Rural fire brigades lose the first minutes of a hillside fire because no engine can reach it. They need a folding heavy-payload hexacopter drone that two people can take out of a van, load with one extinguishing canister, fly to the fire and unload from above. We build aircraft to order for such brigades, 120 a year. Crews wear gloves and work on rough ground, in spray and light rain.

The canister is a bought service round of 30 kg. It is 646 mm long and 256 mm across, with four fins 252 mm across at its tail. A downward-facing ledge runs all round it, flat between diameters of about 200 and 234 mm, 43 mm above the nose. It must leave nose down. We also supply a refillable water shell of the same outline for practice.

The pilot needs a steadied camera that looks ahead and straight down. A lost supply must not drop the canister. On the ground, the crew must be able to cut the drives by hand.

We are a small machining and plastics works. We cannot lay up or cure composites, and two fitters do all final assembly.

| Need | Target or limit |
|---|---|
| Payload | 30 kg |
| Pull of the canister on its support in a hard manoeuvre | 900 N |
| Take-off mass, loaded | 75 kg at most |
| Peak lift over loaded weight | 1.6 at least |
| Hover, loaded | 10 minutes at least |
| Folded for the van, plan | 1.4 x 1.4 m at most |
| Height on its legs, loaded | 1.0 m at most |
| Folding and unfolding | by hand, no tools |
| Release after command, in level flight | within 1 s |
| Weather | spray and light rain |
| Works cost | 15,000 euros at most |

The designer's answer:

**What the numbers ask for**

I budget 35.9 kg for the aircraft with batteries and an empty practice shell: 23 kg of airframe, 10.4 kg of packs and 2.5 kg of shell. With the 30 kg round in the shell's place it takes off at 63.4 kg, so each rotor hovers at 63.4 x 9.81 / 6 = 104 N. For gusts and climbs I size every arm for 210 N. The release must hold 900 N, about three times the round's weight.

**Where the canister goes**

Slung under the body, the round would have its middle some 350 mm below the arms, and the balance would jump when it fell. I stand it in a well through the body instead. Its bulk then lies about 50 mm below the arm plane, and its nose hangs 260 mm over the floor.

The price is a 274.6 mm hole in the middle of the frame. The batteries therefore sit ahead of and behind the well, and the power boards to its left and right. Six guide strips leave the canister 4.8 mm of play, and it is loaded from above.

**Rotors at the limit of their motors**

The rotors stand 925 mm from the centre and from each other. The propellers are 882 mm across, which leaves 43 mm between discs. Ideal hover power is 104^1.5 / sqrt(2 x 1.225 x 0.611) = 870 W a rotor. At an assumed 70% efficiency and 3,200 rpm that is 1,240 W and 3.7 N m, against a rated 4 N m and a peak of 8. A longer blade of the same form would save power but need more torque, so I stop here.

The motors are bought as stators and magnet rings. We make the base, cap and shaft, and two 6001 bearings carry each rotor. The blades are moulded in PA6-GF30, one mould for each hand, since the cost aim rules out hand-made blades. They swing on steel bushes held at both ends, by the hub below and a bridge above. Slots from below core the thick shank so that it can be moulded.

**Arms that hang like an umbrella's ribs**

The part of an arm outside its fold is up to 550 mm long, and neighbouring folds are only about 450 mm apart. Swung sideways, an arm could not lie against the body, because the next fold is in its way. Hung down, each arm has room of its own. So the arms fold down, by 85 degrees. This sets the leg height: with the arm plane 590 mm up, the side arms' lamps hang about 14 mm clear of a flat floor.

The tubes are 6061, 40 mm outside and 37 mm inside. At the mouth of a side arm's root collar the moment is 210 x 0.612 = 129 N m. With a section modulus of 1,683 mm3 that is 76 MPa, against a yield of about 240. Fretting at the collar's mouth can start cracks well below yield, so the tube's fatigue life has to be worked out. Carbon tube would be lighter, but we cannot make it, and bought tube works against the cost aim.

At the fold, a tongue lies in a fork on a 6 mm pin. A union nut with an M50 x 3 thread draws two flat faces together. About four turns by hand take the nut off its thread; it then slides back and stays on the arm. The eye has play on the pin, so that the faces can meet. Friction washers hold the arm up until somebody pushes it down.

**A shallow box round a large hole**

Two 7075 plates, 3 mm thick, lie 54 mm apart. A root block ties each arm to both, so the arm's moment becomes a pull in one plate and a push in the other: 210 x 0.68 / 0.057 = 2.5 kN. The plates are laser-cut. The webs between them are 2 mm phenolic laminate with tabs in slots, which need no screws and little fitting time.

**A latch that holds without power**

An electromagnet would drop the round when the supply fails. A servo holding the load directly would need current and take every shock in its gears. I use a pawl under the ledge, locked by a link and crank just past centre, with a spring that keeps them there. The ledge runs all round, so the canister seats at any angle. The pawl holds it 112 mm off its axis, so it leans on the guide strips with up to 900 x 0.112 / 0.35 = 290 N.

At 900 N the pawl's moment is 900 x 0.036 = 32 N m, which puts 1.8 kN in the link. In level flight the link carries 0.6 kN at an arm of 1.1 mm about the crank, so friction aside 0.7 N m trips it. With friction I estimate up to 1.5 N m, and the servo gives 4 at its peak. Lost motion between servo and crank lets the falling load throw the crank without driving the gears.

The latch hangs from a 9 mm yoke under a ring. Four posts and four uprights carry the ring below the body.

**Legs and camera**

The legs are 25 x 2.5 mm 6061 tube, with skids 656 mm apart and hollow rubber pads. Each leg is screwed on from below, so it can be changed with the body shut. The camera hangs ahead of the well on damping balls. Three direct-drive motors steady it, and it tilts from 30 degrees up to 90 down.

**Power, leads and the stop**

Two 51.8 V packs of 25 Ah hold 2,590 Wh. Each feeds both power boards, and each board feeds three arms. Arm leads run inside the tubes, with slack at the fold. Gimbal leads run through hollow motor shafts, so hard stops limit each axis.

The red button at the tail signals each pack by a changeover contact. A pack drops out only when both sides of its contact change, so one broken lead cannot stop the rotors in flight. A canopy covers the electronics, a drained tray closes its forward slot, and the hub and power boards are coated.

**Building and servicing**

Blocks, posts and webs go on the lower plate, then the upper plate closes the box. Legs, ring, latch and well liner follow, then the arms from root to blades. Electronics, packs and canopy come last. Four thumb screws free the canopy, and the power boards lift out through windows in the deck.

**Check against the brief**

- Payload and 900 N support: to be proof-loaded, guide strips included. The pawl's pin sees about 325 MPa in bending. Soft 420 steel yields near 345, so the pin must be hardened, which the model doesn't call for yet. The link's pins see about 375, at 50 HRC. The loads in posts and uprights are estimates.
- Take-off mass: met at 63.4 kg of 75 by the budget. Metal plates and tubes may add about 5 kg, which still passes. Weigh the first aircraft.
- Lift: met by calculation, to be tested. At 4,500 rpm a rotor gives 104 x (4,500 / 3,200)^2 = 206 N. Six give 2.0 times the loaded weight, or 1.8 with those 5 kg, against 1.6. This takes 7.3 N m of the motors' peak 8.
- Loaded hover: to be tested. Six rotors at 1,240 W draw about 8.3 kW at an assumed 90% motor efficiency. With 80% of the packs' 2,590 Wh that is 15 minutes, or about 13 with those 5 kg, against 10.
- Folded plan: met, about 1.26 x 1.2 m of 1.4 x 1.4.
- Height: met, 906 mm of 1,000 to the canister's tail.
- Folding by hand: no tools needed, but whether a hand-tight nut holds the arm stiffly enough is to be tested. On rough ground the side arms have only 14 mm under their lamps, and stopping 10 degrees short gains just 19 mm. The legs must be longer; the height limit leaves 94 mm.
- Two people: without a shell they carry 33.4 kg, or 38 with those 5 kg. Lifting the round over the canopy's 700 mm rim in gloves is to be tried.
- Release: 117 degrees of crank at 400 degrees/s takes 0.3 s, or 0.6 s with the lost motion, against 1 s. Met by calculation in level flight. A clean exit, nose down, is to be tested.
- Camera view: provided, from 30 degrees up to 90 down.
- Practice shell: provided, 24 litres.
- Two fitters, 120 a year: the hours have to be worked out.
- Hand-operated stop: missed for turning rotors, which are stopped only by radio, as the button lies between the rear propellers. The button serves rotors at rest. The crew needs a second, hand-held stop with its own radio link to the packs; how to bar it in flight has to be worked out.
- Holding without power: met by the latch, 0.7 mm past centre against 0.05 mm of play in each pin.
- Rain: to be tested.
- Cost: not costed. Aluminium tube, moulded blades and tabbed webs serve it.

Weak spots:

- Ten newton metres by hand clamps the fold with only about 1.5 kN. On faces 46 mm across with a 31 mm bore, they begin to part at about 1.5 x 8 = 12 N m, and hover asks for 48, full lift for 97. The sleeve then carries the rest by stretching, so its strength has to be worked out and the joint's stiffness measured; if either falls short, the faces and thread must grow. Parting faces can also let the nut work loose against its O-ring's drag, so a thumb-released spring catch must keep it on its thread; how it engages by itself and frees under a gloved thumb has to be worked out. A degree or two of play at the catch already frees the faces, so the stiffness must be measured in that state too.
- Loaded hover uses nearly all the motors' rated torque, and all of it if the extra 5 kg appears. The windings' heat must be measured, and a stronger motor chosen if they run too hot.
- In a 900 N pull the latch may need more than the servo's 4 N m, so the crew must release in level flight.
- The blades' pivot ends are highly stressed. The first ones, damp because moisture weakens PA6, must stand a straight pull of twice what they see at top speed, as aircraft propellers do.
- The legs may bend at a sink rate near 1 m/s. That can tip the aircraft with its rotors turning, so the flight controller is set to hold every landing to 0.5 m/s, which has a quarter of the energy. It reads the height from the rangefinder under the tail.
- The gimbal supply's controller chip may overheat at peak load and must be measured on the first board.

The model below still lacks the hand-held stop, the nut's catch, the longer legs and the pawl pin's hardening. It can't be released until all four are in, the cost is worked out and within its limit, and every other calculation and test still owed above is done and passed.

design.py (build123d, millimetres) builds the pieces and their assembly, and ends with product, the parts list, where each made piece names the folder of its shop programs. Its other words: bodies: what moves as one, the first standing still; joins: how the copies of a body hold; joints: a tree, each at 0 in the pose drawn; stops: copies that meet at the end of a range; loops: pins that close a linkage; couples: gears, screws, belts and cables; springs: their two ends; cables: drawn only; order: each copy with the way it comes from, and how far; show: about six seconds of the product at work; beside: lies by the product; carries: the load of its use; yearly: how many are made in a year; spec: the ratings, loads, sizes and flows of such a product; drives: what moves each axis; tools: tool points with their payload; balances: it walks, flies, swims or balances. Part 1 of 4:

FILE: design.py
import functools
import math

from build123d import *


# ---- Layout. Heights of the body count from the plane of the arms; the nose points to -y.
ARM_Z = 590
ROTOR_R = 925
ARM_ANGLES = (0, 60, 120, 180, 240, 300)
SIDE_ARMS, CORNER_ARMS = (0, 3), (1, 2, 4, 5)
ROOT_R = {"side": 285, "corner": 345}  # faces of the root blocks
FOLD_R = {"side": 443, "corner": 466}  # inner ends of the lock sleeves
ROTOR_ANGLES = (86, 148, 53, 96, 151, 24)
PAN, ROLL = -45, 35

# ---- Metric screws: pitch, tap drill, clearance hole (ISO 273)
PITCH = {2.5: 0.45, 3: 0.5, 4: 0.7, 5: 0.8, 6: 1}
CORE = {2.5: 2.05, 3: 2.5, 4: 3.3, 5: 4.2, 6: 5}
CLEAR = {2.5: 2.9, 3: 3.4, 4: 4.5, 5: 5.5, 6: 6.6}
RUN_OUT = 3  # pitches of drilled hole under a blind thread
LEAD_IN = 0.5

PLATE_T, BOX_H = 3, 54
DECK_Z = BOX_H / 2 + PLATE_T
NOSE_X, NOSE_Y, SHOULDER_Y = 85, 365, 342
PLATE_CORNER_R, SIDE_INSET = 3, 12  # the long sides stand back from the root blocks
WELL_D = 274.6
WEB_T, WEB_INSET, WEB_TAB, WEB_PLAY, WEB_RELIEF = 2, 4, 16, 0.2, 1.3
WINDOW_W, WINDOW_H = 42, 44
BUTTON_X, BUTTON_D, BUTTON_HEAD, BUTTON_DEPTH = 25, 12, (14, 1.5), 18  # 12 mm panel button
MUSHROOM_D, MUSHROOM_COLLAR, MUSHROOM_HEAD, MUSHROOM_RISE = 16, (20, 5), (30, 14), 27  # 16 mm emergency stop
STANDOFF_D, STANDOFF_THREAD = 8, 9
STANDOFFS = [(sx * x, y) for sx in (1, -1) for x, y in ((122, 112), (122, -112), (218, 135), (218, -135), (68, -347), (68, 324), (63, 141))]
BOARD_WINDOW = (62, 192)

# ---- Root block (x along the arm, 0 at its face)
BLOCK_W, BLOCK_L, BLOCK_WALL, BLOCK_RAIL = 66, 58, 8, (13, 9)
BLOCK_WINDOW_R, BLOCK_PORT_L = 6, 28
BLOCK_SCREWS = [(x, y) for x in (-28, -52) for y in (26.5, -26.5)]
CANOPY_SCREWS = [(-5, 18), (-5, -18)]
BLOCK_THREAD = 9
ROOT_COLLAR_L, ROOT_GAP, ROOT_PIN_X = 28, 4, 19
ROOT_CLAMP_X = (10, 22)

TUBE_D, TUBE_WALL, TUBE_SEAT = 40, 1.5, 40.1

# ---- Slit collars
COLLAR_D, COLLAR_L, COLLAR_SEAT = 46, 19, 42.4
LUG_W, LUG_Z, LUG_SCREW_Z, LUG_FILLET, SLIT = 14, -31, -27, 3.2, 2.5
COLLAR_SCREW_X = (5, 14)

# ---- Fold (x along the arm, 0 just behind the tight sleeve)
SOCKET_D, SOCKET_BORE, TONGUE_BORE, FOLD_FACE = 43.2, 31, 25, 18
INNER_END, INNER_SEAT, OUTER_END, OUTER_SEAT = -47, -14, 80, 30
SOCKET_PIN, INNER_PIN_X, OUTER_PIN_X, PIN_SINK = (3, 4), -21, 57.5, 0.2  # spring pins clock the tubes while the glue sets
HINGE_X, HINGE_Z, HINGE_D, KNUCKLE_R = -6, -29, 6, 7
FOLD_ANGLE = 85  # down, to just outside the skids
FORK_W, FORK_R, FORK_RING, FORK_EDGE, FORK_FILLET = 24, 36, 46.8, 3.5, 5.2
TONGUE_W, TONGUE_FILLET, EYE_PLAY = 11, 2.5, 0.1  # the eye's play lets the faces meet, and leaves the flight load to the sleeve
HEEL_ROOM, THROAT_X = -18, -10
THREAD_D, THREAD_PITCH, THREAD_ROOT, THREAD_X = 50, 3, 46, (5.5, FOLD_FACE)  # M50 x 3 on the inner socket, greased
FLANGE_D, FLANGE_END, FLANGE_PLAY = 46.6, 32, 0.2  # of the outer socket; the sleeve's lip pulls on it
ORING_X, ORING_BORE, ORING_CORD, ORING_GROOVE = 36.5, 43, 2, (46.6, 2.6)  # keeps the sleeve from shaking loose
SOCKET_SLIT_L = 17
SLEEVE_D, SLEEVE_X, SLEEVE_MOUTH, SLEEVE_RELIEF, SLEEVE_LIP = 55, (2, 40), 50.5, (FOLD_FACE, 23), 43.5
SLEEVE_NOSE, FLUTES, FLUTE_R, FLUTE_DEPTH = (4, 1.2), 18, 4.5, 1
SLEEVE_TURNS, SLEEVE_TRAVEL = 6, OUTER_END - COLLAR_L - SLEEVE_X[1]  # turns that free the fold, and the way to the collar
PIN_PLAY, PIN_HEAD, PIN_COLLAR, PIN_FLATS, PIN_SHANK, PIN_THREAD, PIN_L = 0.03, (10, 2.5), (7.8, 1.2), 8, 22, 8.5, 32
HINGE_WASHER, HINGE_SPIGOT, SPIGOT_PRESS = (13.5, 1), (8, 4.8), 0.03  # one is pressed into each cheek; their drag carries the level arm
FORK_PLAY = 0.3  # the tongue goes in with this; then the pin's collar draws the near washer up to it, and no cheek bends
CONE_WASHER, CONE_FITTED = (5.3, 11, 1.2), 1.3  # DIN 6796, 1.55 high when free; the nut is drawn up until the fold drags with 11 N m

# ---- Pod (origin where the rotor's axis meets the tube's, x outward)
BARREL_X, POD_TUBE_END = (-48, 45), 21
POD_BOX_X, POD_BOX_W, POD_BOX_Z, POD_BOX_CHAMFER = -92, 58, (17, 42), 8
POD_WALL, POD_FLOOR_Z, POD_POCKET_R = 2, 23.5, 4.2
EAR_W, EAR_Z, EAR_SCREW_Z, EAR_SCREW_X = 16, -34, -29, (-37, -9, 19)
POD_SLOT_X, POD_SLOT, POD_HOLE_X, POD_HOLE_D = (-25, 22), (16, 6), (-11, 6), 4
POD_PIN_X = POD_HOLE_X[0]  # a set screw in this hole enters the tube, and sets the rotor's tilt and radius
LENS_SCREW_X = 38.5
WIRE_PORT_X, WIRE_PORT = 28, (13, 22)
MOTOR_SCREWS = [(x, y) for x in (15, -15) for y in (22.5, -22.5)]
MOTOR_BOSS_R, MOTOR_THREAD = 5, 11
GUARD, GUARD_X, GUARD_LOBE_R, GUARD_MIDDLE, GUARD_HOLE = (60, 38, 2.5), -4, 5, 26, 3.4
GUARD_SCREWS, GUARD_THREAD = [(-23, 4.6), (5, 4.6)], 7
ESC_TOP, COVER_X, COVER, COVER_WALL = 41.5, -73, (28, 48, 9), 1.5
TERMINALS, TERMINAL_D, COVER_NOTCH = [(-67, y) for y in (11, 0, -11)], 7, (30, 4.5)  # for the motor's three leads
LENS_D, LENS_L, LENS_FLANGE, LENS_SPIGOT, LENS_WALL = 42, 16, 2, (39.8, 10), 2
LENS_DOME, LENS_NOTCHES, LENS_NOTCH_D, LENS_TAB = (22, 1.5), 8, 7, (22, 40)
LIGHT_D, LIGHT_T = 35, 1.6

# ---- Motor: outrunner 9616, 36 slots, 42 magnets
MOTOR_D, BAND_Z, CAP_TOP = 104, (53, 76), 85
BASE_FLANGE_D, BASE_FLANGE_Z, BASE_TOP = 101, (48, 51), 73
STATOR_D, STATOR_BORE, STATOR_Z, STATOR_SLOTS, STATOR_SEAT = 96, 66, (56, 72), 36, 70
COIL_R, COIL_W, COIL_END = (37, 46), 5.6, 3.5
YOKE_BORE, MAGNET_BORE, MAGNETS, MAGNET_W = 101, 97.2, 42, 6
BEARING, BEARING_Z, BEARING_SHOULDER, BEARING_PRESS = (12, 28, 8), (45, 65), 24, 0.02  # 6001
SHAFT_HEAD, SHAFT_TOP, SHAFT_THREAD, SHAFT_PLAY, INNER_RING_SEAT = 2.5, 83, 13, 0.01, 16.5
SQUARE, SQUARE_L, SQUARE_R, SQUARE_PLAY = 9, 4, 2.2, 0.1  # the shaft's end in the cap, which holds it against its screw
BASE_POCKETS, BASE_POCKET_D = [(23.5, a) for a in (-20, 20, 90, 160, 200, 270)], 13
BASE_VENTS, BASE_VENT_R, BASE_VENT_D, BASE_SCREW_Z, BASE_COUNTERBORE = 12, 42, 10, 52, 8
CAP_FLAT_D, CAP_CROWN, CAP_SKIRT, CAP_RIM_BORE, CAP_WEB_Z, CAP_BOSS = 40, 1.5, 3, 98, 81.5, (40, 77)
CAP_PILOT, CAP_BORE, CAP_SEAT_Z = (14, 2), 12.02, 80
VENTS, VENT_Z, VENT_CUTTER, VENT_DEPTH = 12, (78, 81), 25, 4

PIVOT_R, PROP_R, BLADE_Z, BLADE_SWING = 33, 441, 102, 120
EYE_D, EYE_T, EYE_POCKET = 38, 10, (20.5, 31, 2.9)
EYE_POCKET_ARC, EYE_POCKET_DRAFT = 210, 6
HUB_W, HUB_T, PILLAR = 32, 11, (12, 20)
HUB_SCREWS, HUB_SINK = [(x, y) for x in (11.5, -11.5) for y in (9.5, -9.5)], (7.5, 4)  # the heads lie flush, clear of the swinging shanks
BRIDGE_T, BRIDGE_WAIST, BRIDGE_RIB = 4, 22, (13, 2.5)
BUSH_D, BUSH_BORE, BUSH_SEAT, BUSH_PLAY, WASHER = 12, 8, 2, 0.03, (12.4, 32, 1)
WAVE_WASHER, WAVE_ROOM, WAVE_SEAT = (20.3, 28, 0.3), 0.9, (28.4, 0.4)  # 1.8 high when free; gives the blade 0.25 N m of drag
BLADE_ROWS = [  # radius, leading edge, trailing edge, height of each over the eye's middle, thickness; the middle of the blade lies high, so that its pull offsets its lift
    (39, 18, -18, 0, 0, 5.4), (58, 20, -20, 1, -2, 5.4), (80, 22, -22, 4.5, -5.5, 5.4), (108, 26, -28, 8.5, -11, 5.2),
    (142, 31, -37, 10, -12, 4.8), (185, 29, -30, 8, -7, 4.4), (245, 27, -25, 6, -4, 4), (310, 23, -21, 4, -2.5, 3.4),
    (370, 18, -17, 2, -2, 2.8), (417, 13, -13, 0.5, -2.5, 2.2), (PROP_R, 6, -9, -1, -2.5, 2)]
BLADE_EDGE = 1
SHANK_ROWS = [
    (39, 0, 0, 35, 9.4, 0), (58, 0.5, 0.1, 34, 9.6, 3), (80, 1, 0.5, 31, 8.4, 13), (110, 2, 1.2, 22, 2.4, 22)]
SHANK_CORES = [  # slots that core it from below, between ribs that run on to the pivot; each end of a floor: radius, toward the leading edge, height
    ((41, 12.5, 1.2), (95, 11, 3.5)), ((39.5, 6.5, 1.5), (98, 5.5, 2)), ((42, 0, 1.5), (98, 0, 0.2)), ((39.5, -6.5, 1.5), (96, -5, -1.6)), ((41, -12.5, 1.2), (88, -10, -2.5))]
CORE_W, CORE_R, CORE_DRAFT, CORE_RUN_OUT = 2.2, 0.8, 1, (25, 6, 20)  # each floor ramps out past its end: length, drop, radius

# ---- Blade holder: foam; it slips over both stowed blades and snaps round the arm. For flight the six are off, and lie behind the aircraft
HOLDER, HOLDER_CORNER_R, HOLDER_DROP, HOLDER_PILE_Y = (144, 168, 20), 15, 45, 800
HOLDER_SLOT, HOLDER_SLOT_Z, HOLDER_GRIP, HOLDER_THROAT = (120, 15), 103, 39, 30

# ---- Compass mast, on the rear left arm, clear of the packs' currents and of the canister; it is drawn folded
MAST_ARM, MAST_R, MAST_D, MAST_L, MAST_PLATE = 2, 396, 6, 130, (40, 3)
MAST_CLAMP, MAST_CLAMP_SCREW_X, MAST_SCREWS, MAST_THREAD = (24, 30, 28), (6, -6), [(7.5, 10), (-7.5, -10)], 6
MAST_BASE_T, MAST_FOOT, MAST_HINGE_Z, MAST_KNUCKLE, MAST_PIN = 3, (14, 28), 18, (7, 18), 3

# ---- Canopy
CANOPY_T, CANOPY_DRAFT, CANOPY_TOP, CANOPY_EDGE_R, CANOPY_CORNER_R = 2, 3, 110, 5, 8
CANOPY_FOOT = [(88, -375), (88, -352), (190, -268), (272, -35), (272, 35), (190, 268), (90, 342)]
CROWN = [(70, 178), (124, 125), (145, 0)]  # corners of the flat top
FACET_FALLS = (11.5, 12, 17.5)  # degrees: end, corner and side facets
CANOPY_HOLE = 268
DRAIN_X, DRAIN_Z, DRAIN_D = (-48, 0, 48), 3.5, 4  # in the nose's lip
THUMB_LOW, THUMB_HIGH = (12, 2.5, 2.5), (16, 3.5, 9.5)  # knurled heads: across, thickness, height
SLOT = [(66, -356), (110, -306), (77, -263)]
SLOT_Z, SLOT_FLARE = 51, 3
TRAY_T, TRAY_RIM, TRAY_PLAY = 1.5, 6, 0.1  # shuts the slot off from the packs and boards
SPOUT_W, SPOUT_Y, SPOUT_FALL = 24, (-314, -369), 12  # drains the tray between the deck's edge and the nose's lip
NOTCH_AT, NOTCH_Z, NOTCH_D = 0.12, 1.5, 5  # along the left wall from its rear end, for the mast's lead
TAB_R, CANOPY_RIM, TRIM_R = 5, 1, 6

# ---- Well and cage
LINER_D, LINER_WALL, LINER_TOP = 274, 1.5, 106
RING_Z, RING_T, RING_D, RING_BORE = -255, 3, 336, 268
RING_SLOTS, RING_SLOT_R, RING_SLOT = (45, 135, 225, 315), 151, (34, 15)
CAGE_L = -DECK_Z - RING_Z
UPRIGHT, UPRIGHT_ANGLES, UPRIGHT_HOLES, UPRIGHT_HOLE_D, UPRIGHT_PITCH = (20, 10), (30, 150, 210, 330), 6, 7, 32
POST_D, POST_R, POST_ANGLES, POST_THREAD = 10, 157, (60, 120, 240, 300), 12
DRIVER_D = 10  # holes in the deck over the cage's screws
GUIDE, GUIDE_Z, GUIDE_SCREW_Z, GUIDE_ANGLES = (5, 10, 350), 5, (48.5, 176.5, 335), range(30, 360, 60)  # over the ring; the way is 4.8 wider than the canister

# ---- Canister: a 24 litre shell for water, drawn empty; the service round with its bursting charge is bought
CANISTER_D, CANISTER_WALL, CANISTER_SHOULDER, CANISTER_CONE = 256, 5, 148, 253
TAIL_D, TAIL_Z, TAIL_WALL = 86, (259, 316), 3
STEP_Z, STEP_D, NOSE_Z, NOSE_FLAT_D, CANISTER_EDGE_R = -287, 188, -330, 176, 7
LEDGE_D, LEDGE_LEAD = 244, 15  # the ledge runs all round, so it seats on the pawl at any angle; the cone over it leads it into the well
CAP_DRAFT, FIN_DRAFT, FIN_ROOT_R = 1, 0.6, 2
FINS, FIN_R, FIN_T, FIN_TIP_Z, FIN_ANGLE, TAIL_SCREW_Z = 4, 126, 4.5, 163, -32, 280
FILLER_D, NECK_PLAY, PLUG, PLUG_FLANGE, PLUG_ROOM = 25, 3.5, (26, 10), (34, 2.4), 2  # the tail presses the plug's flange on the neck
WELL_NUT, WELL_NUT_FLANGE = (9.6, 21.5), (12.7, 1)  # M5

# ---- Legs
LEG_D, LEG_WALL, LEG_BEND_R = 25, 2.5, 50
SKID_X, SKID_CORNER_Y, LEG_LEAN, LEG_RAKE = 328, 472, 17.5, 62
PAD_T, PAD_SOLE, PAD_FROM, PAD_WRAP = 4, 14, 160, 55
PAD_SEAT_R = LEG_D / 2 + 0.05  # with room for the glue
PAD_CHAMBER, PAD_CHAMBER_ENDS = (9, 21), (8, 40)  # half width and depth from the tube's axis; from the heel, and into the bend: the hollow sole gives 8 in a hard landing
SEAM_S, JOINER_L, JOINER_RING, JOINER_BORE, JOINER_PLAY = 330, 35, 1.5, 15, 0.1
FOOT_D, FOOT_L, FOOT_CONE, LEG_BARREL_D, LEG_BARREL_L, LEG_SEAT, LEG_BOLT_S = 60, 15, 15, 31, 66, (25.1, 22), 48
LEG_SCREWS, LEG_FLANGE, GUSSET_W, GUSSET_X = [(x, y) for x in (11, -11) for y in (21, -21)], 7, 32, 1.5  # they go in from below: a leg comes off with the body shut
LEG_NUT_PLATE, LEG_STEM, LEG_STEM_TOP = (34, 54, 10), (28, 22), 4  # the block that takes them, and ties a leg to both plates
LEG_KEY, LEG_PILOT_D, PILOT_H, PILOT_PLAY = (30, 26), 10, 2.8, 0.2  # in the lower plate and in the deck
SKID_Z = math.hypot((LEG_D / 2 + PAD_T) * math.sin(math.radians(LEG_LEAN)), (LEG_D / 2 + PAD_SOLE) * math.cos(math.radians(LEG_LEAN)))
LEG_RISE = (ARM_Z - DECK_Z - SKID_Z) / math.cos(math.radians(LEG_LEAN))
LEG_L = LEG_RISE / math.sin(math.radians(LEG_RAKE))  # from the lower plate to the corner of strut and skid
BEND_LEAD = LEG_BEND_R / math.tan(math.radians(LEG_RAKE / 2))
SKID_HALF = SKID_CORNER_Y - BEND_LEAD
BOW_LEG = LEG_L - SEAM_S - JOINER_RING - BEND_LEAD
LEG_TILT = math.degrees(math.acos(math.sin(math.radians(LEG_RAKE)) * math.cos(math.radians(LEG_LEAN))))

# ---- Camera mount and gimbal (the gimbal's heights count from the damper plate's underside)
CAMERA_Y, CAMERA_PLATE, CAMERA_RELIEF, CAMERA_POST_L = -296, (150, 100), (21, 11), 120
CAMERA_POSTS = [(x, y) for x in (47, -47) for y in (42, -42)]
DAMPERS, DAMPER_D, DAMPER_H, DAMPER_PLATE = [(x, y) for x in (29, -29) for y in (34, -34)], 17, 30, (96, 100)
DAMPER_END, DAMPER_WALL, DAMPER_RELIEF = (12, 6), 1.2, (7, 14)  # the plate's corners make way for the driver
GIMBAL_BASE, GIMBAL_WALL, GIMBAL_SCREWS = (46, 46, 22), 2.5, [(x, y) for x in (18, -18) for y in (18, -18)]
GIMBAL_MOTOR, GIMBAL_BOLT, GIMBAL_BORE, GIMBAL_ARM_T, GIMBAL_ARM_W = (30, 16), 8, 7, 5, 21
ROLL_Z, ROLL_Y, TILT_Y, TILT_X = -86, 40, -22, 40
LEAD_HOLE = 3  # where a lead crosses from the inside of an arm's bend to its outside
GIMBAL_RANGE = {"pan": (-150, 150), "roll": (-45, 45), "tilt": (-30, 90)}  # the controller's
STOP_LUG_R, STOP_LUG_L, STOP_LUG_ARC, STOP_OVERRUN = (16, 20), 10, 25, 5  # hard stops just past each range keep the leads in the shafts from winding up
STOP_LUG_AT = {"pan": -90, "roll": 0, "tilt": 120}  # round each motor, of the lug that turns with its rotor
CAMERA_D, CAMERA_L, CAMERA_LENS = 46, 62, 32

# ---- Release, behind the well (y, z)
BEAM_T, BEAM_FROM, BEAM_BACK = 9, 62, (25, 143)  # a yoke on two posts and two uprights, so that the load lies between its screws; its back's centre and radius
PAWL_AT, PAWL_TIP_Y, PAWL_T, PAWL_BOSS_R, PAWL_ARM, PAWL_PIN = (148, -290), 105, 10, 9, 26, 6
PAWL_PIN_L, PAWL_PIN_HEAD = 22, (8, 1.5)  # its journal is ground under size for the bush, which closes to 5.99 when pressed in
SHOE, SHOE_ROOM = (50, 14), (150, -310)  # the pawl's broad tip, and the corner that the cheeks give up for its swing
LINK_L, CRANK_L, LINK_R, LINK_PIN = 34, 20, 5, 5  # the link's eyes are greased
PAWL_LEAN, TOGGLE_SLOPE, OVER_CENTRE, CRANK_TRAVEL = 20, 26, 2, 117
# The servo only trips the toggle, by a dog with lost motion: past centre the falling load throws the crank on to its stop, clear of the gears.
# The spring shuts it again, and a stroke back through the lost motion pushes the crank home.
DOG_ANGLE, DOG_H, DOG_BORE, JOURNAL_L = 115, 4, 6.5, 15
LOST_MOTION = 360 - 2 * DOG_ANGLE
LATCH_PLAY, LATCH_WALL, LATCH_COVER_T, LATCH_RAIL, LATCH_Y, LATCH_BOTTOM = 0.2, 6, 6, 12, (137, 229), -324
PAWL_STEP, STEP_FILLET, LINK_T, RUN = -12, 1, 4, 0.05  # RUN: play of pins and journals
JOURNAL_D, STUB_D, CRANK_BOSS_R, STOP_PIN, PIN_FIT = 12, 10, 7.5, 4, 0.02  # PIN_FIT: a dowel's press in one part, and its play in the other
LINING = 1  # wall of the PTFE-lined bushes
LATCH_SCREW_Y, LATCH_COVER_SCREW_Y, LATCH_THREAD = (144, 160), (152, 186, 219), 9
SENSOR_AT, SAFETY_D, SAFETY_PLAY, SAFETY_PARK = (164, -303), 4, 0.2, (219, -315)
SPRING_WIRE, SPRING_R, SPRING_PITCH, SPRING_TURNS, SPRING_PRELOAD = 0.8, 7.5, 0.85, 4, 75  # shuts the toggle with 26 N mm
SPRING_X, SPRING_SLOPE, SPRING_PEG_R, SPRING_PEG, SPRING_BEND, SPRING_HOLE = 1, 15, 11, 3, 1.2, 1.2
SERVO, SERVO_EARS, SERVO_HOLES, SERVO_AXIS = (40.4, 20, 10, 26.7), (54.5, 2.5), (49.5, 10), 10.1  # standard servo
SERVO_COLLAR, SPLINE_D, SPLINE_ROOT, SPLINE_TEETH, SPLINE_L, SPLINE_PLAY = (13, 1.6), 5.9, 5.3, 25, 3.8, 0.1  # 25T servo spline

# ---- Electrics
PACK, PACK_Y, PACK_PAD, PACK_PAD_X, BAY_PLAY = (212, 150, 68), 232, (80, 140, 5), 60, 2.5
FULL_VOLTS = 58.8  # 14 cells, charged
PACK_HANDLE = (110, 16, 30, 6)  # long, wide, high, thick
STRAP_W, STRAP_T, STRAP_Y, STRAP_SLOT = 25, 1.2, (-42, 42), (26, 3)
POWER_BOARD, POWER_X, BOARD_STAND = (60, 170, 2.6), 181, 10
POWER_HOLES = [(x, y) for x in (24, -24) for y in (78, 0, -78)]
POWER_SOCKETS = [(-6, 0, 90), (0, 60, 180), (0, -60, 0), (0, 30, 0), (0, -30, 0)]  # side arm, corner arms, packs
XT90, XT90_PITCH, XT90_PIN, XT90_PLUG_H, PLUG_GRIP = (21, 10.4, 14), 10.9, 5.2, 14, 0.02
HUB_AT, HUB_BOARD, HUB_HOLES = (163, -172), (64, 132, 1.6), [(x, y) for x in (28, -28) for y in (62, -62)]
SIGNAL_HEADERS, TRUNK_HEADER = [(20, 12), (20, 45)], (20, -22)  # side arm, corner arms; to the hub board
HUB_HEADERS = {"right trunk": (9.6, 62), "left trunk": (-9.6, 62), "radio": (27.5, 32), "controller": (27.5, 6), "receiver": (27.5, -15), "gimbal": (-25, -46),
               **{name: (-26, 52 - 8.5 * k) for k, name in enumerate(("rear pack", "rangefinder", "front stop", "rear stop", "arming", "servo", "switch", "lamp", "front pack"))}}
BAY_X, BAY_Y, MODULE_PAD = 166, 166, 2
CONTROLLER, RADIO, GNSS = (52, 72, 20), (54, 74, 16), (54, 15)
RANGER_Y, RANGER, RANGER_PITCH = 324, (44, 18, 16), 34
ANTENNAS, ANTENNA, ANTENNA_STUD = [(212, 108), (-212, 108)], (10, 50), (6, 9)
PAYLOAD_PORT, GIMBAL_PORT, RANGER_PORT, HUB_PORT = (0, 148), (0, -324), (-40, RANGER_Y), (122, -146)
PORT_D, HUB_PORT_D, GROMMET_LIP = 12, 20, 2
GROMMET, DECK_GROMMET = (PORT_D, 8, 16), (HUB_PORT_D, 15, 25)  # hole, bore, flange
TIE, TIE_BUNDLE, CAGE_TIE_Z, CAMERA_TIE_Z = (2.5, 1), 5.4, (-100, -220), (-70, -115)
CLIP, CLIP_SCREW_X, CLIP_END, CLIP_BEND, CLIP_GAP = (8, 10, 1.2), 12, 17, 1, 0.2  # nylon P-clip: bundle, width, band
LOOM_R, CLIP_ANGLES = 143, (-70, -110)  # the leads that cross the deck lie between the liner and the front pack's way out


def polar(r, angle):
    return r * math.cos(math.radians(angle)), r * math.sin(math.radians(angle))


def both_sides(half):
    """A closed outline from its right half."""
    return [*half, *[(-x, y) for x, y in reversed(half)]]


def kind(arm):
    return "side" if arm in SIDE_ARMS else "corner"


def on_root(arm, x, y):
    """Where a point of a root block lies on the plates."""
    p = (Rot(0, 0, ARM_ANGLES[arm]) * Pos(ROOT_R[kind(arm)] + x, y)).position
    return p.X, p.Y


def seat(point, out):
    """A place on a face, with z pointing out of it."""
    return Location(Plane(point, z_dir=out))


def leg_frame(side):
    return Rot(0, 0, 90 - 90 * side) * Pos(SKID_X, 0, SKID_Z) * Rot(0, -LEG_LEAN, 0)


def strut_frame(side, end):
    """Origin where a strut's axis meets the lower plate, z up the strut, x toward the plumb line."""
    run = LEG_L * math.cos(math.radians(LEG_RAKE))
    top, corner = ((leg_frame(side) * Pos(0, end * y, z)).position for y, z in ((SKID_CORNER_Y - run, LEG_RISE), (SKID_CORNER_Y, 0)))
    up = (top - corner).normalized()
    return Location(Plane(top, x_dir=Vector(0, 0, 1) - up * up.Z, z_dir=up))


STRUTS = [strut_frame(side, end) for side in (1, -1) for end in (1, -1)]
LEG_BASE = Rot(0, LEG_TILT, 0)
LEG_HOLES = [tuple((s * LEG_BASE * Pos(*p)).position)[:2] for s in STRUTS for p in LEG_SCREWS]
LEG_CENTRES = [tuple(s.position)[:2] for s in STRUTS]
LEG_KEYS = [Pos(0, 0, -s.position.Z) * s * LEG_BASE for s in STRUTS]
BLOCK_OUTLINE = ((-SIDE_INSET, -1), (0, -1), (0, 1), (-SIDE_INSET, 1))
HULL = [(NOSE_X, -NOSE_Y), (NOSE_X, -SHOULDER_Y), *[on_root(arm, x, s * BLOCK_W / 2) for arm in (5, 0, 1) for x, s in BLOCK_OUTLINE][1:-1], (NOSE_X, SHOULDER_Y)]
ROOT_HOLES = [on_root(arm, *p) for arm in range(6) for p in BLOCK_SCREWS]
CANOPY_HOLES = [on_root(arm, *p) for arm in range(6) for p in CANOPY_SCREWS]
CANOPY_FAST = [on_root(arm, *CANOPY_SCREWS[arm in (1, 4)]) for arm in CORNER_ARMS]  # four thumb screws hold it; the other holes stay empty
UPRIGHT_R = (LINER_D + UPRIGHT[0]) / 2
CAGE_HOLES = [*[polar(UPRIGHT_R, a) for a in UPRIGHT_ANGLES], *[polar(POST_R, a) for a in POST_ANGLES]]
CAMERA_HOLES = [(x, CAMERA_Y + y) for x, y in CAMERA_POSTS]
POWER_STANDS = [(s * (POWER_X + x), s * y) for s in (1, -1) for x, y in POWER_HOLES]
HUB_STANDS = [(HUB_AT[0] + x, HUB_AT[1] + y) for x, y in HUB_HOLES]
CLIP_HOLES = [polar(LOOM_R + CLIP_SCREW_X, a) for a in CLIP_ANGLES]
RANGER_HOLES = [(s * RANGER_PITCH / 2, RANGER_Y) for s in (1, -1)]
STRAP_SLOTS = [(sx * (PACK[0] + STRAP_T) / 2, sy * PACK_Y + y) for sx in (1, -1) for sy in (1, -1) for y in STRAP_Y]
LATCH_X = -2
LATCH_HOLES = [(LATCH_X, y) for y in LATCH_SCREW_Y]


def web_places(a, b, trims):
    """Length and places of the web behind the hull's edge a to b, and of its twin on the left."""
    a, b = Vector(*a), Vector(*b)
    along = (b - a).normalized()
    inward = Vector(-along.Y, along.X)
    middle = (a + b + along * (trims[0] - trims[1])) / 2 + inward * (WEB_INSET + WEB_T / 2)
    angle = math.degrees(math.atan2(along.Y, along.X))
    twins = [(middle.X, middle.Y, angle)] + [(-middle.X, middle.Y, -angle)] * (abs(middle.X) > 1)
    return round((b - a).length - sum(trims)), twins


def webs():
    """For each kind of web: its length, the middles of its tabs, their length, and its places."""
    side, front_sides = web_places(HULL[4], HULL[5], (6, 3))
    corner, front_corners = web_places(HULL[1], HULL[2], (-2, 1.5))
    cheek, cheeks = web_places(HULL[0], HULL[1], (WEB_INSET + WEB_T + 0.5, -2.5))
    nose, noses = web_places((-NOSE_X, -NOSE_Y), HULL[0], (WEB_INSET, WEB_INSET))
    tail, tails = web_places(HULL[-1], (-NOSE_X, SHOULDER_Y), (7, 7))
    behind = lambda places: [(x, -y, -angle) for x, y, angle in places]
    return {"side": (side, (-90, 0, 90), WEB_TAB, front_sides + behind(front_sides)), "corner": (corner, (0,), WEB_TAB, front_corners + behind(front_corners)),
            "cheek": (cheek, (0,), WEB_TAB / 2, cheeks), "nose": (nose, (-50, 50), WEB_TAB, noses), "tail": (tail, (-50, 50), WEB_TAB, tails)}


WEBS = webs()

# The toggle as it stands shut: the crank a little past centre
KNEE = polar(PAWL_ARM, -90 - PAWL_LEAN)
KNEE_PIN = (PAWL_AT[0] + KNEE[0], PAWL_AT[1] + KNEE[1])
KNEE_RISE = CRANK_L * math.sin(math.radians(OVER_CENTRE))
KNEE_RUN = math.sqrt(LINK_L**2 - KNEE_RISE**2)


def on_toggle(along, above):
    return tuple((Pos(*KNEE_PIN) * Rot(0, 0, TOGGLE_SLOPE) * Pos(along, above)).position)[:2]


CRANK_PIN = on_toggle(KNEE_RUN, KNEE_RISE)
CRANK_AT = on_toggle(KNEE_RUN + CRANK_L * math.cos(math.radians(OVER_CENTRE)), 0)
STOP_AT = on_toggle(KNEE_RUN, KNEE_RISE + LINK_R + STOP_PIN / 2)
OPEN_STOP_AT = tuple((Pos(*CRANK_AT) * Rot(0, 0, TOGGLE_SLOPE - OVER_CENTRE + CRANK_TRAVEL) * Pos(-CRANK_L, -LINK_R - STOP_PIN / 2)).position)[:2]
SAFETY_AT = on_toggle(KNEE_RUN, KNEE_RISE - LINK_R - SAFETY_D / 2 - 0.3)  # on the ground the safety screw stands here, under the knee
LATCH_TOP = RING_Z - RING_T - BEAM_T
LATCH_GAP = PAWL_T / 2 + LATCH_PLAY
JOURNAL_END = -LATCH_GAP - JOURNAL_L
SERVO_X = JOURNAL_END - LATCH_PLAY - SERVO_COLLAR[1] - SERVO[2]  # underside of the servo's ears
SERVO_SCREWS = [(CRANK_AT[0] - SERVO_AXIS + SERVO[0] / 2 + sy * SERVO_HOLES[0] / 2, CRANK_AT[1] + sz * SERVO_HOLES[1] / 2) for sy in (1, -1) for sz in (1, -1)]

UP, DOWN = (0, 0, 1), (0, 0, -1)
HANG = (Align.CENTER, Align.CENTER, Align.MAX)
STAND = (Align.CENTER, Align.CENTER, Align.MIN)


def bore(d, depth):
    """A hole down from each place of the piece that is being built."""
    Cylinder(d / 2, depth, align=HANG, mode=Mode.SUBTRACT)


def tapped(d, depth):
    bore(d, depth)
    bore(CORE[d], depth + RUN_OUT * PITCH[d])


def section(points, plane=Plane.XZ):
    with BuildSketch(plane) as sketch:
        with BuildLine():
            Polyline(*points, close=True)
        make_face()
    return sketch.sketch


def near(shapes, *points, within=0.5):
    return [s for s in shapes if any((Vector(s.center()) - Vector(*p)).length < within for p in points)]


# ---------------------------------------------------------------- centre box

def plate_outline():
    with BuildSketch() as sketch:
        Polygon(*both_sides(HULL), align=None)
        fillet(sketch.vertices(), PLATE_CORNER_R)
        Circle(WELL_D / 2, mode=Mode.SUBTRACT)
        for _, tabs, tab, places in WEBS.values():
            with Locations(*[Pos(x, y) * Rot(0, 0, angle) * Pos(t, 0) for x, y, angle in places for t in tabs]):
                SlotCenterToCenter(tab + WEB_PLAY, WEB_T + 2 * WEB_PLAY, mode=Mode.SUBTRACT)
    return sketch.sketch


LOWER_HOLES = {CLEAR[3]: POWER_STANDS + RANGER_HOLES, CLEAR[4]: ROOT_HOLES + STANDOFFS + CAMERA_HOLES, CLEAR[5]: LEG_HOLES + CAGE_HOLES, ANTENNA_STUD[0] + 0.3: ANTENNAS,
               PORT_D: [PAYLOAD_PORT, GIMBAL_PORT, RANGER_PORT]}
UPPER_HOLES = {CLEAR[3]: CANOPY_HOLES + HUB_STANDS, CLEAR[4]: ROOT_HOLES + STANDOFFS + CLIP_HOLES, DRIVER_D: CAGE_HOLES, LEG_PILOT_D + PILOT_PLAY: LEG_CENTRES,
               HUB_PORT_D: [HUB_PORT]}


def make_lower_plate():
    with BuildPart() as plate:
        extrude(plate_outline(), PLATE_T)
        with BuildSketch():
            for d, places in LOWER_HOLES.items():
                with Locations(*places):
                    Circle(d / 2)
            with Locations(*STRAP_SLOTS):
                SlotOverall(*STRAP_SLOT, rotation=90)
            with Locations(*LEG_KEYS):
                SlotOverall(LEG_KEY[0] + PILOT_PLAY, LEG_KEY[1] + PILOT_PLAY)
        extrude(amount=PLATE_T, mode=Mode.SUBTRACT)
    return plate.part


def make_upper_plate():
    with BuildPart() as plate:
        extrude(plate_outline(), PLATE_T)
        with BuildSketch():
            for d, places in UPPER_HOLES.items():
                with Locations(*places):
                    Circle(d / 2)
            with Locations((0, PACK_Y), (0, -PACK_Y)):  # battery bays
                RectangleRounded(PACK[0] + 2 * BAY_PLAY, PACK[1] + 2 * BAY_PLAY, 8)
            with Locations((POWER_X, 0), (-POWER_X, 0)):  # the power boards lift out here
                RectangleRounded(*BOARD_WINDOW, 10)
        extrude(amount=PLATE_T, mode=Mode.SUBTRACT)
    return plate.part


def make_web(which):
    length, tabs, tab, _ = WEBS[which]
    with BuildPart() as web:
        with BuildSketch():
            Rectangle(length, BOX_H)
            with Locations(*[(t, 0) for t in tabs]):
                Rectangle(tab, BOX_H + 2 * PLATE_T - 2 * WEB_PLAY)
            with Locations(*[(t + sx * (tab / 2 + WEB_RELIEF), sy * BOX_H / 2) for t in tabs for sx in (1, -1) for sy in (1, -1)]):
                Circle(WEB_RELIEF, mode=Mode.SUBTRACT)
            if which == "nose":
                RectangleRounded(WINDOW_W, WINDOW_H, 2, mode=Mode.SUBTRACT)
            if which == "tail":
                for x, d in ((BUTTON_X, MUSHROOM_D), (-BUTTON_X, BUTTON_D)):
                    with Locations((x, 0)):
                        Circle(d / 2 + 0.1, mode=Mode.SUBTRACT)
        extrude(amount=WEB_T)
    return web.part


def make_side_web():
    return make_web("side")


def make_corner_web():
    return make_web("corner")


def make_nose_cheek():
    return make_web("cheek")


def make_nose_web():
    return make_web("nose")


def make_tail_web():
    return make_web("tail")


def collar_section(x, lug_w=LUG_W, lug_z=LUG_Z):
    """A ring's outside with its clamp lug, across the arm at x."""
    with BuildSketch(Plane.YZ.offset(x)) as sketch:
        Circle(COLLAR_D / 2)
        Rectangle(lug_w, -lug_z, align=(Align.CENTER, Align.MAX))
        fillet(sketch.vertices().filter_by(lambda v: lug_z + 1 < v.Y < -1), LUG_FILLET)
    return sketch.sketch


def clamp_holes(xs, d, width, z):
    """Screw holes across a slit lug: clear on the -y side, tapped on the other."""
    with Locations(*[seat((x, -width / 2, z), (0, -1, 0)) for x in xs]):
        bore(CLEAR[d], width / 2)
        bore(d, width)

def make_root_block():
    inside = BLOCK_L - 2 * BLOCK_WALL
    with BuildPart() as block:
        with BuildSketch():
            with Locations((-BLOCK_L / 2, 0)):
                RectangleRounded(BLOCK_L, BLOCK_W, 2)
                RectangleRounded(inside, BLOCK_W - 2 * BLOCK_RAIL[0], BLOCK_WINDOW_R, mode=Mode.SUBTRACT)
        extrude(amount=BOX_H / 2, both=True)
        with BuildSketch(Plane.XZ):
            with Locations((BLOCK_WALL - BLOCK_L + BLOCK_PORT_L / 2, 0)):
                RectangleRounded(BLOCK_PORT_L, BOX_H - 2 * BLOCK_RAIL[1], BLOCK_WINDOW_R)
        extrude(amount=BLOCK_W / 2, both=True, mode=Mode.SUBTRACT)
        extrude(collar_section(0), ROOT_COLLAR_L)
        with Locations((0, 0, -COLLAR_D / 2)):  # frees the lug from the flange
            Box(ROOT_GAP, BLOCK_W, -LUG_Z, align=(Align.MIN, Align.CENTER, Align.MAX), mode=Mode.SUBTRACT)
        with Locations(seat((ROOT_COLLAR_L, 0, 0), (1, 0, 0))):
            bore(TUBE_SEAT, ROOT_COLLAR_L + BLOCK_L - BLOCK_WALL / 2)
            bore(TUBE_D - 2 * TUBE_WALL, ROOT_COLLAR_L + BLOCK_L)
            Cone(TUBE_SEAT / 2, TUBE_SEAT / 2 + LEAD_IN, LEAD_IN, align=HANG, mode=Mode.SUBTRACT)
        with BuildSketch():
            with Locations((ROOT_COLLAR_L, 0)):
                SlotOverall(2 * (ROOT_COLLAR_L - 1), SLIT)
        extrude(amount=LUG_Z, mode=Mode.SUBTRACT)
        clamp_holes(ROOT_CLAMP_X, 3, LUG_W, LUG_SCREW_Z)
        with Locations(*[seat((x, y, s * BOX_H / 2), (0, 0, s)) for x, y in BLOCK_SCREWS for s in (1, -1)]):
            tapped(4, BLOCK_THREAD + 1.5)
        with Locations(*[(x, y, BOX_H / 2) for x, y in CANOPY_SCREWS]):
            tapped(3, BLOCK_THREAD)
        with Locations((ROOT_PIN_X, 0, COLLAR_D / 2)):
            bore(3, COLLAR_D / 2)
    return block.part


def make_pillar(d, length, thread, depth):
    with BuildPart() as pillar:
        Cylinder(d / 2, length, align=STAND)
        chamfer(pillar.edges().filter_by(GeomType.CIRCLE), 0.3)
        with Locations(seat((0, 0, length), (0, 0, 1)), seat((0, 0, 0), (0, 0, -1))):
            tapped(thread, depth)
    return pillar.part


def make_standoff():
    return make_pillar(STANDOFF_D, BOX_H, 4, STANDOFF_THREAD)


def make_camera_post():
    return make_pillar(STANDOFF_D, CAMERA_POST_L, 4, STANDOFF_THREAD)


def make_cage_post():
    return make_pillar(POST_D, CAGE_L, 5, POST_THREAD)


# ---------------------------------------------------------------- canopy

def facets(wall):
    """The planes of the cut-stone top, each falling away from an edge of the crown."""
    edges = zip([(-CROWN[0][0], CROWN[0][1]), *CROWN], CROWN, FACET_FALLS)
    planes = []
    for (ax, ay), (bx, by), fall in edges:
        out = Vector(ay - by, bx - ax).normalized()
        for sx, sy in ((1, 1), (1, -1), (-1, 1), (-1, -1))[: 4 if out.X else 2]:
            normal = Vector(sx * out.X, sy * out.Y) * math.sin(math.radians(fall)) + Vector(0, 0, math.cos(math.radians(fall)))
            planes.append(Plane((sx * bx, sy * by, CANOPY_TOP - DECK_Z), z_dir=normal).offset(-wall))
    return planes


def rounded_outline(half, inset, z):
    with BuildSketch(Plane.XY.offset(z)) as sketch:
        Polygon(*both_sides(half), align=None)
        fillet(sketch.vertices(), CANOPY_CORNER_R)
        if inset:
            offset(amount=-inset)
    return sketch.sketch


def shoulders(body):
    """The sharp edges between the canopy's top and its walls."""
    roofs = [f for f in body.faces() if f.normal_at().Z > 0.9 and f.center().Z > SLOT_Z - DECK_Z + 10]
    walls = [f for f in body.faces() if abs(f.normal_at().Z) < 0.2]
    return list({e for f in roofs for e in f.edges()} & {e for f in walls for e in f.edges()})


def slot_room(wall, floor):
    """What the forward slot takes, with a wall round it, down to a height over the arms' plane."""
    return extrude(rounded_outline(SLOT, -wall - SLOT_FLARE, CANOPY_TOP - DECK_Z), CANOPY_TOP - floor, dir=DOWN, taper=CANOPY_DRAFT, mode=Mode.PRIVATE)


@functools.cache
def canopy_body(wall=0.0):
    """The solid under the canopy's outside, or, with wall, under its inside; z = 0 on the deck."""
    height = CANOPY_TOP - DECK_Z - wall
    with BuildPart() as body:
        extrude(rounded_outline(CANOPY_FOOT, wall, 0), height, dir=UP, taper=CANOPY_DRAFT)
        for plane in facets(wall):
            split(bisect_by=plane, keep=Keep.BOTTOM)
        fillet(shoulders(body), CANOPY_EDGE_R - wall)
        add(slot_room(wall, SLOT_Z - 0.5 * (not wall)), mode=Mode.SUBTRACT)
        fillet(shoulders(body), CANOPY_EDGE_R - wall)
    return body.part


def canopy_flange():
    """The trim line: along the foot of the wall, and round a tab over each root block."""
    with BuildSketch() as sketch:
        add(rounded_outline(CANOPY_FOOT, -CANOPY_RIM, 0))
        for arm in range(6):
            inner = BLOCK_W / 2 if arm in SIDE_ARMS else 88  # the corner tabs run out along the wall
            toward = 1 if arm in (1, 4) else -1
            with Locations(Rot(0, 0, ARM_ANGLES[arm]) * Pos(ROOT_R[kind(arm)] - 20, toward * (inner - BLOCK_W / 2) / 2)):
                RectangleRounded(40, BLOCK_W / 2 + inner, TAB_R)
        offset(amount=TRIM_R)
        offset(amount=-TRIM_R)
    return sketch.sketch


DRAINS = [seat((x, CANOPY_FOOT[0][1] - CANOPY_RIM, DRAIN_Z), (0, -1, 0)) for x in DRAIN_X]
LEFT_WALL = Edge.make_line(*[(-x, y, NOTCH_Z) for x, y in (CANOPY_FOOT[5], CANOPY_FOOT[4])])
NOTCH = seat(LEFT_WALL @ NOTCH_AT, Vector(UP).cross(LEFT_WALL % 0) * -1) * Pos(0, 0, CANOPY_RIM)


def make_canopy():
    with BuildPart() as canopy:
        add(canopy_body())
        extrude(canopy_flange(), CANOPY_T, dir=UP)
        add(canopy_body(CANOPY_T), mode=Mode.SUBTRACT)
        with Locations((0, 0, CANOPY_TOP - DECK_Z)):
            bore(CANOPY_HOLE, 10)
        with Locations(*[(x, y, CANOPY_T) for x, y in CANOPY_HOLES]):
            bore(CLEAR[3], CANOPY_T)
        with Locations(*DRAINS):
            bore(DRAIN_D, 2 * CANOPY_T + CANOPY_RIM)
        with Locations(NOTCH):
            bore(NOTCH_D, 2 * CANOPY_T + CANOPY_RIM)
    return canopy.part


def make_slot_tray():
    """Glued under the slot's collar; z = 0 on the deck"""
    floor, (start, end) = SLOT_Z - DECK_Z, SPOUT_Y
    with BuildPart() as tray:
        add(slot_room(CANOPY_T + TRAY_PLAY + TRAY_T, SLOT_Z - TRAY_T))
        split(bisect_by=Plane.XY.offset(floor + TRAY_RIM), keep=Keep.BOTTOM)
        extrude(section([(start, floor), (start, floor - TRAY_T), (end, floor - SPOUT_FALL - TRAY_T), (end, floor)], Plane.YZ), SPOUT_W / 2 + TRAY_T, both=True)
        add(slot_room(CANOPY_T + TRAY_PLAY, SLOT_Z), mode=Mode.SUBTRACT)
        extrude(section([(start, floor), (end, floor - SPOUT_FALL), (end, floor)], Plane.YZ), SPOUT_W / 2, both=True, mode=Mode.SUBTRACT)
    return tray.part


# ---------------------------------------------------------------- well and cage (z = 0 on the ring)

GUIDE_R = math.sqrt((LINER_D / 2 - LINER_WALL) ** 2 - (GUIDE[1] / 2) ** 2)


def make_well_liner():
    with BuildPart() as liner:
        with BuildSketch():
            Circle(LINER_D / 2)
            Circle(LINER_D / 2 - LINER_WALL, mode=Mode.SUBTRACT)
        extrude(amount=LINER_TOP - RING_Z)
        with Locations(*[seat((*polar(LINER_D / 2, a), z), polar(1, a)) for a in GUIDE_ANGLES for z in GUIDE_SCREW_Z]):
            bore(CLEAR[3], 2 * LINER_WALL)
    return liner.part


def make_guide_strip():
    """Its back is x = 0, and the canister slides on the other face"""
    thick, wide, long = GUIDE
    top = GUIDE_Z + long
    with BuildPart() as strip:
        extrude(section([(0, GUIDE_Z), (0, top), (-thick, top - thick), (-thick, GUIDE_Z)]), wide / 2, both=True)
        with Locations(*[seat((-thick, 0, z), (-1, 0, 0)) for z in GUIDE_SCREW_Z]):
            bore(3, thick)
    return strip.part


UPRIGHT_HOLE_Z = [CAGE_L / 2 + (k - (UPRIGHT_HOLES - 1) / 2) * UPRIGHT_PITCH for k in range(UPRIGHT_HOLES)]


def make_upright():
    with BuildPart() as upright:
        Box(*UPRIGHT, CAGE_L, align=STAND)
        with Locations(*[seat((0, UPRIGHT[1] / 2, z), (0, 1, 0)) for z in UPRIGHT_HOLE_Z]):
            bore(UPRIGHT_HOLE_D, UPRIGHT[1])
        with Locations(seat((0, 0, CAGE_L), (0, 0, 1)), seat((0, 0, 0), (0, 0, -1))):
            tapped(5, POST_THREAD)
        with Locations(*[seat((-UPRIGHT[0] / 2, 0, z), (-1, 0, 0)) for z in GUIDE_SCREW_Z if z < CAGE_L]):
            bore(CLEAR[3], UPRIGHT[0])
    return upright.part


def make_cage_ring():
    """z = 0 on its underside."""
    with BuildPart() as ring:
        with BuildSketch():
            Circle(RING_D / 2)
            Circle(RING_BORE / 2, mode=Mode.SUBTRACT)
            with Locations(*[Rot(0, 0, a) * Pos(RING_SLOT_R, 0) for a in RING_SLOTS]):
                RectangleRounded(RING_SLOT[1], RING_SLOT[0], 5, mode=Mode.SUBTRACT)
            with Locations(*CAGE_HOLES, *LATCH_HOLES):
                Circle(CLEAR[5] / 2, mode=Mode.SUBTRACT)
        extrude(amount=RING_T)
    return ring.part


# ---------------------------------------------------------------- canister

NECK_D = TAIL_D - 2 * TAIL_WALL - NECK_PLAY
CAP_CEILING = TAIL_Z[1] - TAIL_WALL
NECK_TOP = CAP_CEILING - PLUG_ROOM


@functools.cache
def canister_body(wall=0.0):
    r = CANISTER_D / 2
    half = [(NOSE_FLAT_D / 2, NOSE_Z), (STEP_D / 2, STEP_Z), (LEDGE_D / 2, STEP_Z), (r, STEP_Z + LEDGE_LEAD), (r, CANISTER_SHOULDER), (NECK_D / 2, CANISTER_CONE + 4), (NECK_D / 2, NECK_TOP)]
    with BuildPart() as body:
        with BuildSketch(Plane.XZ) as sketch:
            Polygon(*both_sides(half), align=None)
            fillet(sketch.vertices(), CANISTER_EDGE_R)
            if wall:
                offset(amount=-wall)
            split(bisect_by=Plane.YZ)
        revolve(axis=Axis.Z)
    return body.part


TAIL_SCREWS = [seat((*polar(TAIL_D / 2, a), TAIL_SCREW_Z), polar(1, a)) for a in (45, 135, 225)]
WELL_NUTS = [p * Pos(0, 0, (NECK_D - TAIL_D) / 2) for p in TAIL_SCREWS]


def make_canister():
    with BuildPart() as canister:
        add(canister_body())
        add(canister_body(CANISTER_WALL), mode=Mode.SUBTRACT)
        with Locations((0, 0, NECK_TOP)):  # the filler, under the tail
            bore(FILLER_D, 2 * CANISTER_WALL)
        with Locations(*WELL_NUTS):
            bore(WELL_NUT[0], 2 * CANISTER_WALL)
    return canister.part


def make_filler_plug():
    with BuildPart() as plug:
        Cylinder(PLUG[0] / 2, PLUG[1], align=HANG)
        chamfer(plug.edges().sort_by(Axis.Z)[0], 2)
        Cylinder(PLUG_FLANGE[0] / 2, PLUG_FLANGE[1], align=STAND)
    return plug.part


def make_well_nut():
    """As drawn up: its rubber has swollen behind the wall."""
    (d, length), (flange, high), swell = WELL_NUT, WELL_NUT_FLANGE, 0.8
    with BuildPart() as nut:
        revolve(section([(2.5, high), (flange / 2, high), (flange / 2, 0), (d / 2, 0), (d / 2, -CANISTER_WALL), (d / 2 + swell, -CANISTER_WALL - swell), (d / 2 + swell, -2 * CANISTER_WALL),
                         (d / 2, -2 * CANISTER_WALL - 2), (d / 2, -length), (2.5, -length)]), Axis.Z)
    return nut.part


def tail_moulding():
    """A cap with four fins; all is drafted from the cap's rim."""
    (rim, top), r, tip = TAIL_Z, TAIL_D / 2, FIN_TIP_Z + 2
    with BuildPart() as fin:
        with BuildSketch(Plane.XY.offset(rim), mode=Mode.PRIVATE) as root:
            Rectangle(FIN_R, FIN_T, align=(Align.MIN, Align.CENTER))
        extrude(root.sketch, top - rim, taper=FIN_DRAFT)
        extrude(root.sketch, rim - tip, dir=DOWN, taper=FIN_DRAFT)
        with BuildSketch(Plane.XZ) as side:
            Polygon((r - 1, rim), (FIN_R - 4, tip), (FIN_R, tip), (FIN_R, top), (r - 2.5, top), align=None)
            fillet(near(side.vertices(), (FIN_R, top)), 8)
        extrude(amount=FIN_T, both=True, mode=Mode.INTERSECT)
    with BuildPart() as tail:
        with BuildSketch(Plane.XY.offset(rim)):
            Circle(r)
        extrude(amount=top - rim, taper=CAP_DRAFT)
        upper, lower = (split(fin.part, Plane.XY.offset(rim), keep, mode=Mode.PRIVATE) for keep in (Keep.TOP, Keep.BOTTOM))
        with PolarLocations(0, FINS):
            add(upper)
        fillet(near(tail.edges(), *[(*polar(r, 360 * k / FINS), (rim + top) / 2) for k in range(FINS)], within=FIN_T), FIN_ROOT_R)
        with PolarLocations(0, FINS):
            add(lower)
        with BuildSketch(Plane.XY.offset(rim)):
            Circle(r - TAIL_WALL)
        extrude(amount=CAP_CEILING - rim, taper=CAP_DRAFT, mode=Mode.SUBTRACT)
        fillet(near(tail.faces(), (0, 0, CAP_CEILING))[0].edges(), TAIL_WALL / 2)
    return tail.part


def make_canister_tail():
    with BuildPart() as tail:
        add(tail_moulding())
        with Locations(*TAIL_SCREWS):
            bore(CLEAR[5], 2 * TAIL_WALL)
    return tail.part


# ---------------------------------------------------------------- legs

LEG_BOLT = seat((0, LEG_BARREL_D / 2, -LEG_BOLT_S), (0, 1, 0))


def make_leg_socket():
    r, barrel, seat_r = FOOT_D / 2, LEG_BARREL_D / 2, LEG_SEAT[0] / 2
    with BuildPart() as socket:
        revolve(section([(0, r), (r, r), (r, -FOOT_L), (barrel, -FOOT_L - FOOT_CONE), (barrel, -LEG_BARREL_L), (seat_r + LEAD_IN, -LEG_BARREL_L),
                         (seat_r, LEAD_IN - LEG_BARREL_L), (seat_r, -LEG_SEAT[1]), (0, -LEG_SEAT[1])]), Axis.Z)
        split(bisect_by=Plane(LEG_BASE), keep=Keep.BOTTOM)
        with BuildSketch(Plane(LEG_BASE).offset(-LEG_FLANGE)):  # leaves a flange, and a gusset as wide as the barrel
            Circle(FOOT_D)
            with Locations((GUSSET_X + FOOT_D, 0)):
                SlotCenterToCenter(2 * FOOT_D, GUSSET_W, mode=Mode.SUBTRACT)
        extrude(amount=-LEG_BARREL_L, mode=Mode.SUBTRACT)
        with Locations(*[LEG_BASE * Pos(*p) for p in LEG_SCREWS]):
            bore(CLEAR[5], LEG_FLANGE)
        with Locations(LEG_BOLT):
            bore(CLEAR[5], LEG_BARREL_D)
    return socket.part


def make_leg_block():
    """It stays between the plates when the leg is off: its key lies in the lower one, and its pilot stands in the deck"""
    with BuildPart() as block:
        with BuildSketch():
            RectangleRounded(*LEG_NUT_PLATE[:2], 6)
        extrude(amount=LEG_NUT_PLATE[2])
        Cylinder(LEG_STEM[0] / 2, BOX_H, align=STAND)
        fillet(block.edges().filter_by_position(Axis.Z, LEG_NUT_PLATE[2], LEG_NUT_PLATE[2]).filter_by(lambda e: e.is_closed), 2)
        Cylinder(LEG_PILOT_D / 2, BOX_H + PILOT_H, align=STAND)
        chamfer(block.edges().sort_by(Axis.Z)[-1], LEAD_IN)
        with BuildSketch():
            SlotOverall(*LEG_KEY)
        extrude(amount=-PILOT_H)
        with Locations(seat((0, 0, -PILOT_H), DOWN)):
            bore(LEG_STEM[1], PILOT_H + BOX_H - LEG_STEM_TOP)
        with Locations(*[(x, y, LEG_NUT_PLATE[2]) for x, y in LEG_SCREWS]):
            bore(5, LEG_NUT_PLATE[2])
    return block.part


def make_strut():
    with BuildPart() as strut:
        with BuildSketch(Plane.XY.offset(-SEAM_S)):
            Circle(LEG_D / 2)
            Circle(LEG_D / 2 - LEG_WALL, mode=Mode.SUBTRACT)
        extrude(amount=SEAM_S - LEG_SEAT[1])
        with Locations(LEG_BOLT):
            bore(CLEAR[5], LEG_BARREL_D)
    return strut.part


JOINER_D = LEG_D - 2 * LEG_WALL - JOINER_PLAY


def make_leg_joiner():
    with BuildPart() as joiner:
        Cylinder(JOINER_D / 2, 2 * JOINER_L + JOINER_RING)
        chamfer(joiner.edges().filter_by(GeomType.CIRCLE), LEAD_IN)
        Cylinder(LEG_D / 2, JOINER_RING)
        Hole(JOINER_BORE / 2)
    return joiner.part


def make_skid_bow():
    """In the leg's plane: the skid along y, the ends up toward the struts."""
    back, up = polar(BOW_LEG + BEND_LEAD, LEG_RAKE)
    with BuildPart() as bow:
        with BuildLine(Plane.YZ) as path:
            FilletPolyline((back - SKID_CORNER_Y, up), (-SKID_CORNER_Y, 0), (SKID_CORNER_Y, 0), (SKID_CORNER_Y - back, up), radius=LEG_BEND_R)
        with BuildSketch(Plane(path.wire() @ 0, z_dir=path.wire() % 0)):
            Circle(LEG_D / 2)
            Circle(LEG_D / 2 - LEG_WALL, mode=Mode.SUBTRACT)
        sweep(path=path.wire())
    return bow.part


def pad_sweep(inner=0.0):
    with BuildPart() as pad:
        with BuildSketch(Plane.XZ.offset(-SKID_HALF)) as half:
            Ellipse(LEG_D / 2 + PAD_T, LEG_D / 2 + PAD_SOLE)
            if inner:
                Circle(inner, mode=Mode.SUBTRACT)
            Rectangle(2 * LEG_D, 2 * LEG_D, align=(Align.CENTER, Align.MIN), mode=Mode.SUBTRACT)
        extrude(half.sketch, SKID_HALF - PAD_FROM, dir=(0, -1, 0))
        revolve(half.sketch, Axis((0, SKID_HALF, LEG_BEND_R), (1, 0, 0)), PAD_WRAP)
    return pad.part


def make_foot_pad():
    with BuildPart() as pad:
        add(pad_sweep(PAD_SEAT_R))
        with BuildSketch(Plane.XZ.offset(-SKID_HALF), mode=Mode.PRIVATE) as chamber:
            Ellipse(*PAD_CHAMBER)
        extrude(chamber.sketch, SKID_HALF - PAD_FROM - PAD_CHAMBER_ENDS[0], mode=Mode.SUBTRACT)
        toe = revolve(chamber.sketch, Axis((0, SKID_HALF, LEG_BEND_R), (1, 0, 0)), PAD_WRAP, mode=Mode.PRIVATE)
        add(split(toe, Plane.XZ.offset(-SKID_HALF - PAD_CHAMBER_ENDS[1]), mode=Mode.PRIVATE), mode=Mode.SUBTRACT)
    return pad.part


# ---------------------------------------------------------------- arms

INNER_TUBE_FROM = BLOCK_WALL / 2 - BLOCK_L  # from the root block's face
INNER_TUBE_L = {k: FOLD_R[k] + INNER_SEAT - ROOT_R[k] - INNER_TUBE_FROM for k in ROOT_R}
OUTER_TUBE_L = {k: ROTOR_R + POD_TUBE_END - FOLD_R[k] - OUTER_SEAT for k in ROOT_R}
INNER_TUBE_HOLES = {k: [(seat((ROOT_PIN_X - INNER_TUBE_FROM, 0, TUBE_D / 2), UP), 3.1), (seat((long + INNER_PIN_X - INNER_SEAT, 0, TUBE_D / 2), UP), SOCKET_PIN[0])]
                    for k, long in INNER_TUBE_L.items()}
OUTER_TUBE_HOLES = {k: [(seat((OUTER_PIN_X - OUTER_SEAT, 0, TUBE_D / 2), UP), SOCKET_PIN[0]), (seat((long + POD_PIN_X - POD_TUBE_END, -TUBE_D / 2, 0), (0, -1, 0)), 4.1)]
                    for k, long in OUTER_TUBE_L.items()}
